**Hand-over note: locking chain clamp with two lighting pins**

I visited a rental house that equips film and event crews. They hang small lamps and grip heads from whatever is on site: scaffold tube, posts, branches. They want a hand-held locking chain clamp with two standard lighting pins.

**What they need**
- It holds on round members from 48 mm scaffold tube to 125 mm posts.
- The rigger is often on a ladder. Once the chain is round the pipe, one hand locks it in a single movement, without tools. That hand can squeeze with 300 N, and the clamp must stand it.
- One hand also frees it, with no more than 90 N.
- There are two pins for 5/8 inch (16 mm) "baby" sockets, 15.7 to 15.9 mm across and within 10° of square to each other. The sockets are open-ended and up to 75 mm long. Their thumb screw lands 15 to 26 mm below the pin's tip, and crews put a 2.5 mm safety clip through the pin above the socket.
- Either pin should take 400 N, whichever way it points.
- It goes into a case pocket, so 380 mm long at most, not counting loose chain. Mass is at most 1.3 kg.
- It works in rain and mud, and rust must not seize it.

**Business**
We expect 10,000 a year. Factory cost should stay under 25 euros.

**Who makes it**
We are a general hardware maker: turning and milling, presses, wire forming, cold heading, welding, heat treatment, plating and assembly. Forgings, castings, mouldings, standard chain and fasteners come from regular suppliers.

# The design

**What the loads come to**

The brief gives two kinds of load. One is the rigger's own 300 N squeeze, which the mechanism multiplies. The other is the lamp: 400 N on a pin, for which I design at 450 N. The load acts about 64 mm up the pin, where the socket's thumb screw begins to bite.

**Tightening in one movement**

A plain tensioning screw is strong and simple. But the chain can only be hooked in steps of one pitch, 15.9 mm, and with a 1.8 mm thread that is up to nearly nine turns on each pipe. This fails the single movement. I choose a toggle: a fixed handle, an arm that pulls the chain, a moving handle and a link. Squeezing straightens the link and the moving handle, and the force rises steeply near the line. A screw behind the link sets the tightness once for each pipe.

The middle rivet stops 0.9 mm past the line from the link's foot to the heel rivet, so the chain's pull keeps the clamp shut. The moving handle reaches 152 mm behind its heel rivet. A 200 mm handle would cut the hand force by a quarter and, with the fixed handle lengthened to match, the clamp would be only about 300 mm long. But at 300 N it would load the claw's root to 780 × 200/152 = 1030 MPa, past its yield near 950 MPa, so I keep the shorter one.

I take 6 kN in the toggle at 300 N on the handle. This is an estimate, still to be tested.

**Chain, arm and claw**

The cost aim decides for bought leaf chain, cut to 31 pitches, rather than links of our own. It is rated at 22 kN. Its pins are 16 mm long and stand out on both sides. The nose of the fixed handle has a notch in each cheek, and the ends of one pin drop into them. They reach 3.5 mm into each cheek, where 14 mm pins would reach only 2.5 mm. The notches open down and rearward while the chain pulls up and forward, so tension seats the pin.

One pitch changes the pipe diameter by 15.9/π = 5 mm. The screw covers the steps: 1 mm of its travel moves the chain's anchor about 1.7 mm, so 9 mm of its 30 mm makes up a pitch.

On a 48 mm tube some twenty pitches are left over. The arm is therefore two 4 mm plates, flat together at the pivots and bowed to 19 mm apart in the middle, so the free end passes between them with 1.5 mm a side.

The toggle's line passes 34.6 mm from the arm's pivot and the chain's anchor is 61.3 mm from it. So 6 kN gives 6 × 34.6/61.3 = 3.4 kN in a chain that pulls square to the arm. For the worst pipe and screw setting I allow 5.2 kN at the anchor and 10.4 kN on the arm's pivot, both estimates.

**A frame from strip**

A solid forged frame of this outline, roughly 206 × 24 × 18 mm, weighs about 0.7 kg. A pressed channel of 4 mm strip weighs less than half of that. Left solid, the forging would take the clamp past 1.3 kg, and milling out the room for the link, arm and chain adds cost. Pressing gives that room at once, which suits the cost aim at 10,000 a year.

The channel is 20 mm wide at the grip and narrows to 16.4 mm round the arm. At the rear it is curled into a tube, seam-welded and tapped for the screw. Its edges are curled in to a 6 mm slot. A 10 mm cross pin in the link's foot lies above the slot, so the foot can slide but not drop out.

The steel is 16MnCr5: low enough in carbon to weld, with a hard case on the claw only. The moving handle (2 mm), release lever (1.5 mm), arm plates (4 mm) and link (5 mm) are not welded, so they are C45, blanked, formed where needed, then hardened and tempered. All bends are made soft.

**Where the two pins go**

The upright pin is welded astride the frame's back, above the arm's pivot. The side pin stands out from the frame's cheek, 22 mm ahead of the arm's rivet, square to the upright pin and clear of the hand. Its 12 mm spigot passes through both cheeks and is welded at each. 450 N gives 28.8 N m there. If the spigot took it all, on 170 mm³, it would see 170 MPa, about half its yield.

On the end of the adjusting screw this pin would give the hand a long grip. The price would be side load. The load would sit 109.5 mm behind the frame, on a bare 7/16 inch thread with an 8.9 mm core. At 400 N that is 43.8 N m on 69 mm³, or 635 MPa. Only at 120 N does it fall to 190 MPa, about a fifth of the screw's yield.

A thread near 16 mm would bring 400 N down to the same stress, but the tail would grow from 17 to about 22 mm. It would not help either: 400 N would act about 0.32 m from the pipe's centre, 128 N m, and I estimate that the chain slips on a 48 mm tube at about 84 N m. A lamp hung to one side might also turn the screw and slacken the chain. So the screw has only its 19 mm knurled head to turn it by.

Both pins are turned from S355, which welds well. The screw is cold headed from 23MnB4 with a rolled thread, and then hardened.

**Letting go**

When locked, a spur on the link rests on the nose of the release lever, which stands on the moving handle's floor. The spur carries 6 kN × 0.893 mm / 44 mm = 122 N. The lever's tail is pressed 60 mm from its rivet and the spur bears 16 mm from it, a leverage of 3.75. Without friction that takes 33 N; with friction I estimate 77 N.

An extension spring pulls the arm open and keeps the link's foot against the screw.

**Rivets that leave the forks free**

A plain rivet would squeeze the cheeks onto the moving parts as it is set. The four loaded rivets have a shoulder that stops the far cheek, and a thinner tail that is spun over. They are headed from annealed and drawn 23MnB4 and stay soft for spinning. The arm's rivet is 7 mm with a 6 mm tail: 5.2 kN a side on 28.3 mm² is 184 MPa, against about 277 MPa in shear.

The lever's 3 mm rivet and the link's spring pin are bought.

**Order of assembly**

1. Weld both pins to the frame; harden and plate the frame and the screw.
2. Rivet the lever and the link into the moving handle, and press in the foot pin.
3. Join the arm plates, rivet the moving handle to the heel and the chain between the tips, and hook the spring into the arm.
4. Feed the link's foot into the open part of the frame, slide it back over the curled edges, and rivet the arm's pivot.
5. Hook the spring on the frame's lug and run in the screw.

**Check against the brief**

- **Pipes, 48 to 125 mm:** met by the geometry. A 125 mm post needs about 380 mm of chain, and the last pin is at 476 mm. A 48 mm tube puts the chain's pins on a 60.6 mm circle, wider than the 52.3 mm from anchor to claw, so the chain closes round it.
- **One-hand locking:** to be tested. One squeeze locks it once the screw is set for that pipe size, but the effort and the reach across the open handles need a trial. The moving handle's tail opens to about 150 mm from the frame's back; if a hand can't span that, the 55° opening must come down.
- **Standing a 300 N squeeze:** to be tested. The claw's root is the tightest place. In 3 mm strip I estimate up to 740 MPa there with 3.7 kN in the chain, against a core yield near 950 MPa. Scaled to 5.2 kN it would pass yield, at 1040 MPa. The 4 mm strip brings that to 1040 × 3/4 = 780 MPa. It needs proof loading over the whole pipe range.
- **Release, 90 N:** to be tested. The estimate is 77 N, and dry pivots need more. If they pass 90 N, the 0.9 mm past the line must be cut.
- **Pins:** met. They are 15.8 mm across and square to each other, with over 80 mm of straight length. The 3 mm clip hole stays clear of a 75 mm socket, and the thumb screw lands on the neck, 13 to 28 mm below the tip.
- **400 N on either pin:** to be tested. Each pin's shank sees 74 MPa at 450 N. The side pin's load sits at most about 0.13 m from the pipe's centre: 400 N × 0.13 m = 52 N m, against the estimated 84 at which the chain slips. It also sits 72.5 mm to one side of the chain, so it tries to skew the clamp on the pipe with 29 N m. The upright pin's load sits up to 0.17 m from the centre of a 125 mm post, which gives 68 N m against the same 84. The welds and the grip are to be tested for both pins.
- **Length, 380 mm:** met, 252 mm with the screw right out.
- **Mass, 1.3 kg:** to be weighed. It is about 1.28 kg as drawn, only 0.02 kg inside the limit and over my own budget of 1.05 kg. The 4 mm frame is much of the reason. Some weight must still come out before release, first from the two solid pins.
- **Rust:** to be tested. The steel is zinc plated. The spring and the foot pin would rust first if they were only blackened, so the spring is wound from galvanised wire, which is covered even where the coils touch, and the foot pin has a zinc-flake coat. Mud can pack round the link's foot and in the screw's thread, so the test must include it.
- **Cost, 25 euros:** not costed. Pressed strip and bought chain serve it.

One more weak spot: wide open with the screw right out, the spring is weak enough for a hanging chain to close the arm a few degrees. This stays open: the spring needs more pull in that position, and has to be reworked.

design.py (build123d, millimetres) builds the pieces and their assembly, and ends with product, the parts list, where each made piece names the folder of its shop programs. Its other words: bodies: what moves as one, the first standing still; joins: how the copies of a body hold; joints: a tree, each at 0 in the pose drawn; after: joints that move first; stops: copies that meet at the end of a range; loops: pins that close a linkage; springs: their two ends; order: each copy with the way it comes from, and how far; show: about six seconds of the product at work; stands: false if it is held, hung or bolted down; carries: the load of its use; yearly: how many are made in a year; spec: the ratings, loads, sizes and flows of such a product; turn: leaves its place by turning.

FILE: design.py
"""Locking chain clamp with two 5/8 inch lighting pins. It lies flat: X along the screw, Z across the handles."""
from itertools import accumulate
from math import acos, asin, atan2, cos, degrees, dist, radians, sin, tan

from build123d import *


# Linkage as locked, from the fixed handle's rear face on the screw's axis
arm_pivot, heel_pivot, link_pivot, lever_pivot = (150, -0.5), (127, -30), (95, -20.1), (35, -33.5)
anchor, claw_seat = (179, -54.5), (198.5, -6)
foot = (20, 0)  # puts the link's rivet 0.9 past dead centre
wide_open, lever_stroke, tripped, screw_turns = 55, 9.2, 5.5, 16.5  # tripped: how far the lever's stroke opens the toggle

# Shoulder rivets: the body sets the width of a fork, and the thinner tail is spun over on its far cheek
pivot_d, anchor_d, pivot_head_d, small_head_d, rivet_dome = 6, 5, 10.5, 8.75, 0.2  # rivet_dome: a head's height over its width
arm_pivot_d = 7  # the arm's rivet bears toggle and chain together
shoulder, spun_head, seat_play, rivet_play, side_play = 0.5, 1.6, 0.1, 0.2, 0.2  # spun_head: in diameters of the tail
lever_rivet_d, lever_head_d, lever_head_h = 3, 5.25, 1.8  # a plain stock rivet, named by its grip and drawn as set

# Bought leaf chain of 5/8 inch pitch (AL522), with extended pins that are staked over the outer plates
pitch, plate_h, plate_waist = 15.875, 12.6, 9.2
plate_t, chain_pin_l, chain_play = 2, 16, 0.15  # laced 2 x 2
chain_pin_d, chain_pin_chamfer, inner_hole_d, stake_d, stake_h = 5.08, 0.5, 5.2, 5.7, 0.3
inner_half = plate_t + chain_play
chain_half = inner_half + plate_t
coil = [-53.5, 30, 14.5, 6.5, 44, 15.5, 14.5, 44.5, 16.5, 11.5, 31.5, 21.5, 14.5, 49.5, 32.5, 9, 36.5, 15.5, 46.5, 22.5, 55, 18, 38.5, 26, 73, 28.5, 43, 59, 78.5, 53, 130]  # the turn at each joint
joint_turn, anchor_turn = (-132, 132), (-140, 85)  # until the next plates meet

# Arm: two plates back to back, bowed apart so that the chain's free end can pass between them. Outlines are lists of corners (x, y, radius)
arm_t, hump_half = 4, chain_pin_l / 2 + 1.5
crease_angle, creases, hump_bend_r = 34, (10, 19.5, 32, 40), 6  # creases: from the heel's pivot
arm_head = [(160, 9.5, 8.5), (141.5, 7.5, 7), (140.5, -4.5, 2), (128, -4.5, 5.4)]
arm_leg = [(128, -16.5, 8), (115, -33.5, 8), (182.5, -64, 6.9), (189, -51.8, 6.9), (168, -40, 30), (154.5, -26, 14)]
tab_outline, tab_drop, tab_slope = [(115, -7, 0), (135, -18.5, 4), (141, -10, 4), (130, 15, 0), (115, 15, 0)], arm_t / 2, 40
spring_eye, spring_eye_d = (133.5, -10), 5

# Adjusting screw, 7/16-14 UNC, with a knurled knob
screw_d, screw_pitch, screw_l, knob_d, knob_l, knob_r = 11.11, 1.814, 52, 19, 8, 0.8
tap_drill = 9.3

# Fixed handle: a channel that necks down at the rear and is curled into a threaded tube
frame_r, back_angle, back_knee = 10, 5.5, 85
tail_l, neck_x, neck_r, neck_end = 12, 15, 9.5, 19
frame_t, frame_flat, taper_end, claw_flare = 4, 0.25, 128, (160, 165)
tail_r, cheek_half, nose_half = tap_drill / 2 + frame_t, arm_t + side_play + frame_t, chain_half + 0.35 + frame_t
lip_y, lip_drop, open_y = -12, (22, 27), -22
lip_gap, lip_start, lip_end, lip_run_out = 6, 16, 52, 62
claw_r, claw_angle, claw_mouth, claw_lead, claw_hook = 2.9, 249, 34, 19.2, 15.3
frame_rear = [(-1, 25, 0), (-1, -11.6, 0)]
frame_edge = [(74, -11.6, 20), (90, -10, 40)]
frame_nose = [(206.5, -6.5, 5), (206, 1.5, 6), (192.5, 11, 15), (182, 25, 0)]
lug_root, lug_l, lug_w, lug_angle = (79.8, frame_r - 0.3), 10.5, 3, 75

# Toggle link: a flat strut whose round foot rocks in the corner between the screw's tip and the handle's back
link_t, foot_r = 5, 5.5
foot_pin_d, foot_pin_l, foot_pin_wall, foot_pin_slot = 3, 10, 0.6, 0.36
link_spur = [(49, -15.6, 7), (48, -23.5, 2), (55, -22.5, 70), (66, -20.2, 6)]
link_toe = [(95, -28.1, 8), (111.5, -20, 2.5), (97, -13.8, 8)]  # meets the moving handle's floor when wide open
knob_x = foot[0] - foot_r - screw_l

# Moving handle: runs of stations (x, floor, half width)
handle_t, handle_corner, grip_half = 2, 4.6, 7.5
waist_half, fork_half = link_t / 2 + side_play + handle_t, arm_t + side_play + handle_t
handle_stations = [
    [(-30, -58, grip_half), (-10, -53.5, grip_half), (10, -48.5, grip_half), (28, -43.5, grip_half), (44, -38.6, grip_half), (58, -35.7, grip_half)],
    [(66, -34.7, 7.1), (74, -34.2, 6.1), (82, -34, 5.1), (89, -34.1, waist_half)],
    [(100, -34.7, waist_half), (110, -35.7, waist_half)],
    [(114, -36.2, fork_half)], [(118.4, -36.6, fork_half)], [(121, -42.5, fork_half)], [(140, -42.5, fork_half)]]  # joggle and flat ears
ear_r, handle_tail = 7.5, (-25, grip_half + 0.5)
handle_edge = [(88, -12.8, 30), (34, -27.3, 50), (9, -44.5, 50), (-22, -52, 4), (-27, -60, 0), (117.6, -42, 0), (118.4, -33, 0.8)]

# Release lever: runs of stations (x, top, half width)
lever_t, lever_corner, tip_half = 1.5, 3.8, 4
lever_half = grip_half - handle_t - 0.3
lever_tail = (-28.5, lever_half + 0.1)
lever_stations = [
    [(-32, -44.5, lever_half), (-22, -40, 4.9), (-12, -37.6, 4.5), (0, -38, 4.4)],
    [(10, -37.3, 4.4), (20, -34.5, 4.8), (30, -30.3, lever_half), (40, -25.8, lever_half)],
    [(45, -24.2, 4.6), (50, -23.2, tip_half)], [(62, -22, tip_half)]]  # the nose lies under the link's spur
lever_edge = [(-30, -20, 0), (-30, -45, 0), (-20, -43, 20), (10, -41.8, 40), (34, -37.3, 10), (43, -35, 10), (60, -33.2, 1), (60, -20, 0)]

# Lighting pins, for 5/8 inch (16 mm) baby receivers
stud_d, stud_l, stud_head_l, stud_neck_d, stud_neck_l, stud_tip_r = 15.8, 92, 13, 13.8, 15, 2
relief_d, relief_w, safety_d, safety_at = 12.6, 2, 3, 4.5
neck_to = stud_l - stud_head_l
neck_from = neck_to - stud_neck_l
flare_d, flare_l, saddle_d, saddle_depth = 17.6, 7, 23, 6.5
upright_x, saddle_w, saddle_r = 149.5, 2 * cheek_half + 0.2, 7
side_at = (172, 0)  # on the flat of the cheek, ahead of the arm's rivet
spigot_d, spigot_l, weld_bevel = 12, 2 * nose_half - 1, 2  # the side pin passes through both cheeks, and its welds fill the bevel and the end of the far hole
side_base = [(stud_d / 2, flare_l, 6), (flare_d / 2, flare_l / 2, 6), (flare_d / 2, weld_bevel, 0), (flare_d / 2 - weld_bevel, 0, 0),
             (spigot_d / 2, 0, 0), (spigot_d / 2, -spigot_l, 0), (0, -spigot_l, 0)]
upright_base = [(stud_d / 2, 5, 6), (saddle_d / 2, 0.5, 3), (saddle_d / 2, -3, 4), (9.7, -saddle_depth, 0), (0, -saddle_depth, 0)]

# Extension spring
spring_wire, spring_d, spring_hook_l, spring_lug = 1.2, 8, 6.2, (76.3, 1.6)

# Holes (centre, diameter on the near side, on the far side)
pivot_seat, pivot_eye = (pivot_d + seat_play, pivot_d - 2 * shoulder + seat_play), (pivot_d + rivet_play,) * 2
frame_holes = [(arm_pivot, arm_pivot_d + seat_play, arm_pivot_d - 2 * shoulder + seat_play), (side_at, spigot_d + seat_play, spigot_d + seat_play)]
lever_holes = [(lever_pivot, lever_rivet_d + rivet_play, lever_rivet_d + rivet_play)]
handle_holes = [(heel_pivot, *pivot_seat), (link_pivot, *pivot_seat), *lever_holes]
arm_holes = [(arm_pivot, arm_pivot_d + rivet_play, arm_pivot_d + rivet_play), (heel_pivot, *pivot_eye),
             (anchor, anchor_d + seat_play, anchor_d - 2 * shoulder + seat_play)]
upper_arm_holes = [*arm_holes, (spring_eye, spring_eye_d, spring_eye_d)]


def step(point, length, angle):
    return (point[0] + length * cos(radians(angle)), point[1] + length * sin(radians(angle)))


def bearing(a, b):
    return degrees(atan2(b[1] - a[1], b[0] - a[0]))


def back_at(x):
    return frame_r + max(x - back_knee, 0) * tan(radians(back_angle))


def rounded(*corners):
    """A face from corners (x, y, radius)."""
    with BuildSketch() as shape:
        with BuildLine():
            FilletPolyline(*[c[:2] for c in corners], radius=[c[2] for c in corners], close=True)
        make_face()
    return shape.sketch


def sections(stations, far, corner):
    """Runs of sections (x, back, open side, half width, corner radius); each run starts where the last one ends."""
    return [[(x, back, far, half, corner) for x, back, half in before[-1:] + run] for before, run in zip([[], *stations], stations)]


def trough(runs, wall=0):
    """The body that a pressed channel wraps; with a wall, the room inside it."""
    with BuildPart() as body:
        for run in runs:
            for x, back, far, half, corner in run:
                with BuildSketch(Plane.YZ.offset(x)), Locations(((back + far) / 2, 0)):
                    RectangleRounded(abs(back - far) - 2 * wall, 2 * (half - wall), corner - wall)
            loft()
    return body.part


def trimmed(form, side, holes, tail=None):
    """A pressing, trimmed to its side view and a round tail (x, radius), and pierced for its rivets."""
    with BuildPart() as part:
        add(form)
        extrude(side, amount=20, both=True, mode=Mode.INTERSECT)
        for centre, near, far in holes:
            with Locations(centre):
                Cylinder(far / 2, 40, mode=Mode.SUBTRACT)
                Cylinder(near / 2, 20, align=(Align.CENTER, Align.CENTER, Align.MIN), mode=Mode.SUBTRACT)
        if tail:
            with BuildSketch(Plane.XZ), Locations((tail[0], 0)):
                SlotOverall(200, 2 * tail[1], align=(Align.MIN, Align.CENTER))
            extrude(amount=70, mode=Mode.INTERSECT)
    return part.part


def channel(runs, wall):
    return trough(runs) - trough(runs, wall)


def frame_runs(curled):
    """The fixed handle's sections, as an open U or with the tail and the edges curled in."""
    stations = [(0, -tail_r, tail_r), (tail_l, -tail_r, tail_r), (neck_x, -neck_r, neck_r), (neck_end, -frame_r, frame_r), (lip_drop[0], -frame_r, frame_r),
                (lip_drop[1], lip_y, frame_r), (lip_end, lip_y, frame_r), (lip_run_out, open_y, frame_r), (back_knee, open_y, frame_r), (taper_end, open_y, cheek_half),
                (claw_flare[0], open_y, cheek_half), (claw_flare[1], open_y, nose_half), (212, open_y, nose_half)]
    stations = [(x, back_at(x) if x > neck_end else half, far if curled else open_y, half, half - frame_flat) for x, far, half in stations]
    return [stations[:2], stations[1:4], *zip(stations[3:], stations[4:])]


def lug():
    with BuildPart() as tongue, Locations(Location(lug_root, lug_angle)):
        Box(lug_l, frame_t, lug_w, align=(Align.MAX, Align.MAX, Align.CENTER))
    return tongue.part


def frame_pressing(runs, rear):
    """The fixed handle's channel, with a notch in each cheek for a chain pin. rear: the outline of its rear end."""
    apex = step(claw_seat, -claw_r / sin(radians(claw_mouth / 2)), claw_angle)
    claw = [(*step(apex, claw_lead, claw_angle - claw_mouth / 2), 6), (*apex, claw_r), (*step(apex, claw_hook, claw_angle + claw_mouth / 2), 1.3)]
    with BuildPart() as pressing:
        add(trimmed(channel(runs, frame_t), rounded(*rear, *frame_edge, *claw, *frame_nose), frame_holes))
        with Locations(lug_root):  # the spring's lug, struck in from the back
            Box(lug_l, 2 * frame_t + 1, lug_w, align=(Align.MAX, Align.CENTER, Align.CENTER), mode=Mode.SUBTRACT)
        add(lug())
        with BuildSketch(Plane.YZ):  # the thread in the tail
            Circle(screw_d / 2)
        extrude(amount=neck_end, mode=Mode.SUBTRACT)
    return pressing.part


def make_fixed_handle():
    with BuildPart() as handle:
        add(frame_pressing(frame_runs(curled=True), frame_rear))
        with BuildSketch(Plane.XZ), Locations((lip_start, 0)):  # the edges leave a slot for the link, and keep its foot in
            SlotOverall(lip_run_out - lip_start, lip_gap, align=(Align.MIN, Align.CENTER))
        extrude(amount=-open_y, mode=Mode.SUBTRACT)
    return handle.part


handle_runs, lever_runs = sections(handle_stations, 0, handle_corner), sections(lever_stations, -60, lever_corner)


def make_moving_handle():
    ear = [(*step(heel_pivot, ear_r / cos(radians(half)), angle), ear_r - 0.1) for angle, half in ((-123, 20), (-73, 30), (-13, 30), (47, 30))]
    return trimmed(channel(handle_runs, handle_t), rounded(*handle_edge, *ear), handle_holes, handle_tail)


def make_release_lever():
    return trimmed(channel(lever_runs, lever_t), rounded(*lever_edge), lever_holes, lever_tail)


def link_side():
    """The link's outline. Its spur is crowned: the release lever starts at the rear of it, with most leverage, and rolls forward."""
    flanks = [(*step(foot, foot_r, bearing(foot, corner) + side * degrees(acos(foot_r / dist(foot, corner[:2])))), 0) for corner, side in ((link_toe[-1], 1), (link_spur[0], -1))]
    with BuildSketch() as side:
        add(rounded(*flanks, *link_spur, *link_toe))
        with Locations(foot):
            Circle(foot_r)
    return side.sketch


def make_toggle_link():
    with BuildPart() as link:
        extrude(link_side(), amount=link_t / 2, both=True)
        with Locations(foot):
            Hole(foot_pin_d / 2)
        with Locations(link_pivot):
            Hole(pivot_eye[0] / 2)
    return link.part


def make_foot_pin():
    with BuildPart() as pin:
        Cylinder(foot_pin_d / 2, foot_pin_l)
        chamfer(pin.edges().filter_by(GeomType.CIRCLE), foot_pin_wall / 2)
        Hole(foot_pin_d / 2 - foot_pin_wall)
        Box(foot_pin_d, foot_pin_slot, foot_pin_l, align=(Align.MIN, Align.CENTER, Align.CENTER), mode=Mode.SUBTRACT)
    return pin.part


def arm_sheet():
    """An arm plate's formed sheet, before it is trimmed."""
    across = Plane(heel_pivot, x_dir=step((0, 0), 1, crease_angle - 90), z_dir=step((0, 0), -1, crease_angle))
    heights = (0, 0, hump_half, hump_half, inner_half, inner_half)
    with BuildPart() as sheet:
        with BuildSketch(across):
            with BuildLine():
                FilletPolyline(*[(u, z + arm_t / 2) for u, z in zip((-60, *creases, 80), heights)], radius=hump_bend_r + arm_t / 2)
                offset(amount=arm_t / 2)
            make_face()
        extrude(amount=100, both=True)
    return sheet.part


def upper_arm_form():
    """Sheet and outline. The spring's tab is sunk to the middle of the arm."""
    tab = rounded(*tab_outline)
    underside = offset(tab, arm_t * tan(radians(tab_slope / 2)))
    with BuildPart() as sheet:
        add(arm_sheet())
        extrude(underside, -tab_drop, taper=90 - tab_slope)
        extrude(Pos(Z=arm_t) * tab, -tab_drop, taper=90 - tab_slope, mode=Mode.SUBTRACT)
    return sheet.part, rounded(*arm_head, *arm_leg)


def lower_arm_form():
    # Cut back to clear the upper plate's tab
    return mirror(arm_sheet(), Plane.XY), rounded(*arm_head, *arm_leg) - offset(rounded(*tab_outline), tab_drop)


def make_upper_arm_plate():
    return trimmed(*upper_arm_form(), upper_arm_holes)


def make_lower_arm_plate():
    return trimmed(*lower_arm_form(), arm_holes)


def stud_section(base):
    return rounded((0, stud_l, 0), (stud_d / 2, stud_l, stud_tip_r), *base)


def stud(base):
    with BuildPart() as pin:
        with BuildSketch(Plane.XZ):
            add(stud_section(base))
            with Locations((stud_neck_d / 2, neck_from)):  # the neck is knurled, between two reliefs
                Rectangle(stud_d, stud_neck_l, align=Align.MIN, mode=Mode.SUBTRACT)
            with Locations((relief_d / 2, neck_from), (relief_d / 2, neck_to - relief_w)):
                Rectangle(stud_d, relief_w, align=Align.MIN, mode=Mode.SUBTRACT)
        revolve(axis=Axis.Z)
        with Locations(Plane.XZ * Pos(0, stud_l - safety_at)):
            Hole(safety_d / 2)
    return pin.part


def make_side_pin():
    return stud(side_base)


def make_upright_pin():
    with BuildPart() as pin:
        add(stud(upright_base))
        with BuildSketch(Plane.YZ):  # the saddle sits astride the handle's back
            RectangleRounded(saddle_w, saddle_d, saddle_r, align=(Align.CENTER, Align.MAX))
        extrude(amount=saddle_d, both=True, mode=Mode.SUBTRACT)
    return pin.part


def make_adjusting_screw():
    r = screw_d / 2
    with BuildPart() as screw:
        with BuildSketch(Plane.XZ):
            add(rounded((0, -knob_l, 0), (knob_d / 2, -knob_l, knob_r), (knob_d / 2, 0, knob_r),
                        (r, 0, 0.5), (r, screw_l - 1, 0), (r - 1, screw_l, 0), (0, screw_l, 0)))
        revolve(axis=Axis.Z)
    return screw.part


spring_hook = step(spring_eye, spring_eye_d / 2 - 1.5 * spring_wire, bearing(spring_eye, spring_lug))
spring_l = dist(spring_lug, spring_hook)


def make_spring():
    hook_r = (spring_d - spring_wire) / 2
    with BuildPart() as spring:
        with BuildSketch(Plane.XY.offset(spring_hook_l)):
            Circle(spring_d / 2)
            Circle(spring_d / 2 - spring_wire, mode=Mode.SUBTRACT)
        extrude(amount=spring_l - 2 * spring_hook_l)
        with Locations((0, 0, hook_r), (0, 0, spring_l - hook_r)):  # hooks round the lug and through the arm's tab
            Torus(hook_r, spring_wire / 2, rotation=(90, 0, 0))
        Box(2 * spring_d, 2 * spring_d, spring_l, align=(Align.CENTER, Align.CENTER, Align.MIN), mode=Mode.INTERSECT)
    return spring.part


def chain_plate_side():
    r, waist = plate_h / 2, plate_waist / 2
    hollow = (pitch**2 / 4 + waist**2 - r**2) / (2 * (r - waist))
    turn = bearing((0, 0), (pitch / 2, waist + hollow))
    with BuildSketch() as side:
        with BuildLine():
            ThreePointArc(step((0, 0), r, turn), (-r, 0), step((0, 0), r, -turn))
            ThreePointArc(step((pitch, 0), -r, turn), (pitch + r, 0), step((pitch, 0), -r, -turn))
            ThreePointArc(step((0, 0), r, turn), (pitch / 2, waist), step((pitch, 0), -r, -turn))
            ThreePointArc(step((0, 0), r, -turn), (pitch / 2, -waist), step((pitch, 0), -r, turn))
        make_face()
    return side.sketch


def make_inner_link():
    """Two plates side by side."""
    with BuildPart() as link:
        extrude(chain_plate_side(), plate_t, both=True)
        with Locations((0, 0), (pitch, 0)):
            Hole(inner_hole_d / 2)
    return link.part


def make_outer_link():
    """Two plates on two pins, which are staked over them and stand out for the claw."""
    r, end, c = chain_pin_d / 2, chain_pin_l / 2, chain_pin_chamfer
    with BuildPart() as link:
        with BuildSketch(Plane.XZ):
            Polygon((0, 0), (r, 0), (r, chain_half), (stake_d / 2, chain_half), (r, chain_half + stake_h), (r, end - c), (r - c, end), (0, end))
        revolve(axis=Axis.Z)
        mirror(about=Plane.YZ.offset(pitch / 2))
        extrude(Pos(Z=inner_half) * chain_plate_side(), plate_t, dir=(0, 0, 1))
        mirror(about=Plane.XY)
    return link.part


def rivet(d, head_d, grip, cheek):
    """A shoulder rivet as set. The far cheek is clamped between its shoulder and its spun head."""
    r, tail = d / 2, d / 2 - shoulder
    crown, rim = (0, rivet_dome * head_d), (head_d / 2, 0)
    spun_crown, spun_rim = (0, -grip - 2 * rivet_dome * spun_head * tail), (spun_head * tail, -grip)
    with BuildPart() as body:
        with BuildSketch(Plane.XZ):
            with BuildLine():
                TangentArc(crown, rim, tangent=(1, 0))
                Polyline(rim, (r, 0), (r, cheek - grip), (tail, cheek - grip), (tail, -grip), spun_rim)
                TangentArc(spun_crown, spun_rim, tangent=(1, 0))
                Line(spun_crown, crown)
            make_face()
        revolve(axis=Axis.Z)
    return body.part


pivot_rivet = (arm_pivot_d, pivot_head_d, 2 * cheek_half, frame_t)
heel_rivet = (pivot_d, pivot_head_d, 2 * fork_half, handle_t)
link_rivet = (pivot_d, small_head_d, 2 * waist_half, handle_t)
anchor_rivet = (anchor_d, small_head_d, 2 * (inner_half + arm_t), arm_t)


def make_pivot_rivet():
    return rivet(*pivot_rivet)


def make_heel_rivet():
    return rivet(*heel_rivet)


def make_link_rivet():
    return rivet(*link_rivet)


def make_anchor_rivet():
    return rivet(*anchor_rivet)


def make_lever_rivet():
    r, crown, rim = lever_rivet_d / 2, (0, lever_head_h), (lever_head_d / 2, 0)
    with BuildPart() as body:
        with BuildSketch(Plane.XZ):
            with BuildLine():
                Polyline(crown, (0, -grip_half), (r, -grip_half), (r, 0), rim)
                TangentArc(crown, rim, tangent=(1, 0))
            make_face()
        revolve(axis=Axis.Z)
        mirror(about=Plane.XY.offset(-grip_half))
    return body.part


lift = hump_half + arm_t
headings = list(accumulate(coil))
pins = list(accumulate(headings, lambda point, heading: step(point, pitch, heading), initial=anchor))


def at(point=(0, 0), z=0, angle=0):
    return Location((*point, lift + z), angle)

if __name__ == "__main__":
    inner_link, outer_link = make_inner_link(), make_outer_link()
    assembly = Compound(children=[
        at() * make_fixed_handle(),  # Fixed handle-1
        at((upright_x, back_at(upright_x)), 0, back_angle) * Rot(X=-90) * make_upright_pin(),  # Upright pin-1
        at((knob_x, 0)) * Rot(Y=90) * make_adjusting_screw(),  # Adjusting screw-1
        at(side_at, nose_half) * make_side_pin(),  # Side pin-1
        at() * make_upper_arm_plate(),  # Upper arm plate-1
        at() * make_lower_arm_plate(),  # Lower arm plate-1
        at() * make_moving_handle(),  # Moving handle-1
        at() * make_release_lever(),  # Release lever-1
        at() * make_toggle_link(),  # Toggle link-1
        at(foot) * make_foot_pin(),  # Foot pin-1
        at(spring_lug, 0, bearing(spring_lug, spring_hook)) * Rot(Y=90) * make_spring(),  # Spring-1
        at(arm_pivot, cheek_half) * make_pivot_rivet(),  # Pivot rivet-1
        at(heel_pivot, fork_half) * make_heel_rivet(),  # Heel rivet-1
        at(link_pivot, waist_half) * make_link_rivet(),  # Link rivet-1
        at(lever_pivot, grip_half) * make_lever_rivet(),  # Lever rivet-1
        at(anchor, inner_half + arm_t) * make_anchor_rivet(),  # Anchor rivet-1
        *[at(p, 0, h) * inner_link for p, h in zip(pins[::2], headings[::2])],  # Inner link
        *[at(p, 0, h) * outer_link for p, h in zip(pins[1::2], headings[1::2])],  # Outer link
    ])


def included(a, b, opposite):
    return degrees(acos((a * a + b * b - opposite**2) / (2 * a * b)))


def swing(opening, travel):
    """How far the arm has closed, with the toggle opened by an angle and the screw run in by a travel."""
    crank, rod, heel, seat = dist(heel_pivot, link_pivot), dist(link_pivot, foot), dist(arm_pivot, heel_pivot), (foot[0] + travel, 0)
    span = dist((-crank, 0), step((0, 0), rod, opening - 180 + included(crank, rod, dist(heel_pivot, foot))))
    return (bearing(arm_pivot, seat) + included(dist(arm_pivot, seat), heel, span) - bearing(arm_pivot, heel_pivot) + 180) % 360 - 180

def wrap(opening, last_pin, heading, joints=len(coil), turns=6):
    """Joint values that lay the chain in a circle from the arm to its last pin, which it reaches on that heading."""
    angle, n = swing(opening, turns * screw_pitch), len(coil) - 2
    start, end = step(arm_pivot, dist(arm_pivot, anchor), bearing(arm_pivot, anchor) + angle), step(last_pin, -pitch, heading)
    turn = 360 / n
    for _ in range(9):
        turn = (360 - 2 * degrees(asin(dist(start, end) / pitch * sin(radians(turn / 2))))) / n
    first = bearing(start, end) - (n - 1) * turn / 2
    bends = [first - angle, *[turn] * (n - 1), heading - first - (n - 1) * turn, 20]
    return {"open": opening, "adjust": 360 * turns, **{f"chain {k + 1}": round(bend - coil[k], 3) for k, bend in enumerate(bends[:joints])}}


def hinge(name, on, moves, point, **more):
    return {"name": name, "type": "hinge", "on": on, "moves": moves, "at": [*point, lift], "axis": [0, 0, 1], **more}


def made(name, material, **more):
    return {name: {"folder": name.lower().replace(" ", "_"), "material": material, "finish": "zinc steel", **more}}


def put(copy, way, travel=30):
    return {"put": [copy], "from": way, "travel": travel}


up, down, rearward = [0, 0, 1], [0, 0, -1], [-1, 0, 0]
working_load = 450
links = range(1, len(coil) + 1)
link_copies = [f"{'Inner' if n % 2 else 'Outer'} link-{(n + 1) // 2}" for n in links]
chain_name = f"leaf chain AL522, 5/8 inch, 2 x 2, with extended staked pins, {len(coil)} pitches, zinc plated, 22 kN"

product = {
    "name": "Locking chain clamp",
    "yearly": 10000,
    "pieces": {
        **made("Fixed handle", "case-hardening steel 16MnCr5", threads=[{"male": False, "d": screw_d, "pitch": screw_pitch, "from": [0, 0, 0], "to": [tail_l + 2, 0, 0]}]),
        **made("Upright pin", "structural steel S355"),
        **made("Adjusting screw", "bolt steel 23MnB4", threads=[{"male": True, "d": screw_d, "pitch": screw_pitch, "from": [0, 0, screw_l], "to": [0, 0, 1.5 * screw_pitch]}]),
        **made("Side pin", "structural steel S355"),
        **made("Upper arm plate", "steel C45"),
        **made("Lower arm plate", "steel C45"),
        **made("Moving handle", "steel C45"),
        **made("Release lever", "steel C45"),
        **made("Toggle link", "steel C45"),
        "Foot pin": {"bought": f"slotted spring pin ISO 8752 {foot_pin_d} x {foot_pin_l}, heavy duty, zinc-flake coated", "material": "spring steel", "finish": "zinc steel"},
        **made("Spring", "spring steel"),  # wound from galvanised wire
        **{name: {"bought": chain_name, "material": "steel", "finish": "zinc steel"} for name in ("Inner link", "Outer link")},
        **made("Pivot rivet", "bolt steel 23MnB4", set=True),  # the four loaded rivets are of annealed and drawn cold-heading wire, not hardened
        **made("Heel rivet", "bolt steel 23MnB4", set=True),
        **made("Link rivet", "bolt steel 23MnB4", set=True),
        **made("Anchor rivet", "bolt steel 23MnB4", set=True),
        "Lever rivet": {"bought": f"RIVET {lever_rivet_d}x{2 * grip_half:g}", "finish": "zinc steel"},
    },
    "bodies": {
        "frame": ["Fixed handle-1", "Upright pin-1", "Side pin-1", "Pivot rivet-1"],
        "screw": ["Adjusting screw-1"],
        "arm": ["Upper arm plate-1", "Lower arm plate-1", "Anchor rivet-1"],
        "handle": ["Moving handle-1", "Heel rivet-1", "Link rivet-1", "Lever rivet-1"],
        "toggle link": ["Toggle link-1", "Foot pin-1"],
        "lever": ["Release lever-1"],
        **{f"link {n}": [copy] for n, copy in zip(links, link_copies)},
    },
    "joins": [
        ["Upright pin-1", "Fixed handle-1", "weld"],  # TIG, before hardening
        ["Side pin-1", "Fixed handle-1", "weld"],  # TIG, at both cheeks, before hardening
        ["Foot pin-1", "Toggle link-1", "press"],
        ["Pivot rivet-1", "Fixed handle-1", "stake"], ["Heel rivet-1", "Moving handle-1", "stake"], ["Link rivet-1", "Moving handle-1", "stake"],
        ["Anchor rivet-1", "Lower arm plate-1", "stake"], ["Anchor rivet-1", "Upper arm plate-1", "stake"],
    ],
    "joints": [
        # Thread friction alone holds the setting. Run in, the screw stops when the locked arm meets the nose; run out further than drawn, it leaves its thread
        {"name": "adjust", "type": "screw", "on": "frame", "moves": "screw", "at": [0, 0, lift], "axis": [1, 0, 0], "pitch": screw_pitch,
         "range": [0, 360 * screw_turns], "after": {"chain 1": -70}},
        hinge("swing", "frame", "arm", arm_pivot),
        hinge("heel", "arm", "handle", heel_pivot),
        hinge("open", "handle", "toggle link", link_pivot, axis=down, range=[0, wide_open]),
        hinge("release", "handle", "lever", lever_pivot, range=[0, lever_stroke], after={"open": tripped}, holds_by="hand"),  # its own nose pushes the toggle that far open
        *[hinge(f"chain {n}", f"link {n - 1}" if n > 1 else "arm", f"link {n}", pins[n - 1], range=[turn - coil[n - 1] for turn in (joint_turn if n > 1 else anchor_turn)], limp=True)
          for n in links],
    ],
    # The foot is only pressed against the screw's tip, by the spring and the load; the chain, once hooked in the claw, closes a second loop
    "loops": [{"between": ["toggle link", "screw"], "type": "ball", "at": [*foot, lift], "axis": [1, 0, 0]}],
    "stops": [
        {"joint": "open", "at": 0, "between": ["Toggle link-1", "Release lever-1"]},  # locked, past dead centre
        {"joint": "open", "at": wide_open, "between": ["Toggle link-1", "Moving handle-1"]},
        {"joint": "release", "at": 0, "between": ["Release lever-1", "Moving handle-1"]},
        {"joint": "release", "at": lever_stroke, "between": ["Release lever-1", "Moving handle-1"]},
    ],
    "springs": [{"copy": "Spring-1", "from": ["frame", [*spring_lug, lift]], "to": ["arm", [*spring_hook, lift]]}],
    "order": [
        {"group": "chain", "steps": [{"put": link_copies}]},
        {"group": "arm", "steps": [{"put": ["Lower arm plate-1"]}, put("Upper arm plate-1", up)]},
        {"group": "linkage", "steps": [
            {"put": ["Moving handle-1"]},
            put("Release lever-1", [0, 1, 0]), put("Lever rivet-1", up),
            put("Toggle link-1", [0, 1, 0]), put("Link rivet-1", up), put("Foot pin-1", up),
            put("@arm", [1, 0, 0]), put("Heel rivet-1", up),
            put("@chain", [1, -0.5, 0], 60), put("Anchor rivet-1", up),
            put("Spring-1", [-1, 0.4, 0])]},  # its other hook is drawn over the lug once the arm is riveted in
        {"put": ["Fixed handle-1"]}, put("Upright pin-1", [0, 1, 0]), put("Side pin-1", up),
        {"put": ["@linkage"], "turn": {"at": [*foot, lift], "axis": down, "angle": 15}, "path": [[lip_run_out - foot[0], 0, 0], [0, -40, 0]]}, put("Pivot rivet-1", up),
        put("Adjusting screw-1", rearward, 20),
    ],
    "show": [
        {"move": {"release": lever_stroke, "open": tripped, "adjust": 0}, "seconds": 0.5},
        {"move": {"release": 0, "open": wide_open, "adjust": 0}, "seconds": 0.8},
        *[{"move": wrap(wide_open, (235, -30), 180, joints), "seconds": 0.55, "steady": True} for joints in (10, 20, 27, 31)],
        {"move": wrap(wide_open, (196, -15), 200), "seconds": 0.6},
        {"move": wrap(wide_open, claw_seat, 240), "seconds": 0.5},
        *[{"move": wrap(opening, claw_seat, 240), "seconds": 0.3, "steady": True} for opening in (44, 33, 22, 11, 0)],
    ],
    "stands": False,  # in use it hangs on a pipe by its chain
    "carries": [{"on": ["Upright pin-1"], "newtons": working_load}, {"on": ["Side pin-1"], "newtons": working_load}],
    "spec": {
        "grams": 1280,
        "work": [{"drive": "open", "by": "hand", "out": "swing", "travel": 15}],
        "loads": [{"on": "Upright pin-1", "newtons": working_load, "way": down, "at": [*step((upright_x, back_at(upright_x)), neck_from, 90 + back_angle), lift]},
                  {"on": "Side pin-1", "newtons": working_load, "way": rearward, "at": [*side_at, lift + nose_half + neck_from]},
                  {"joint": "open", "newtons": 300}, {"joint": "release", "newtons": 80}],
    },
}
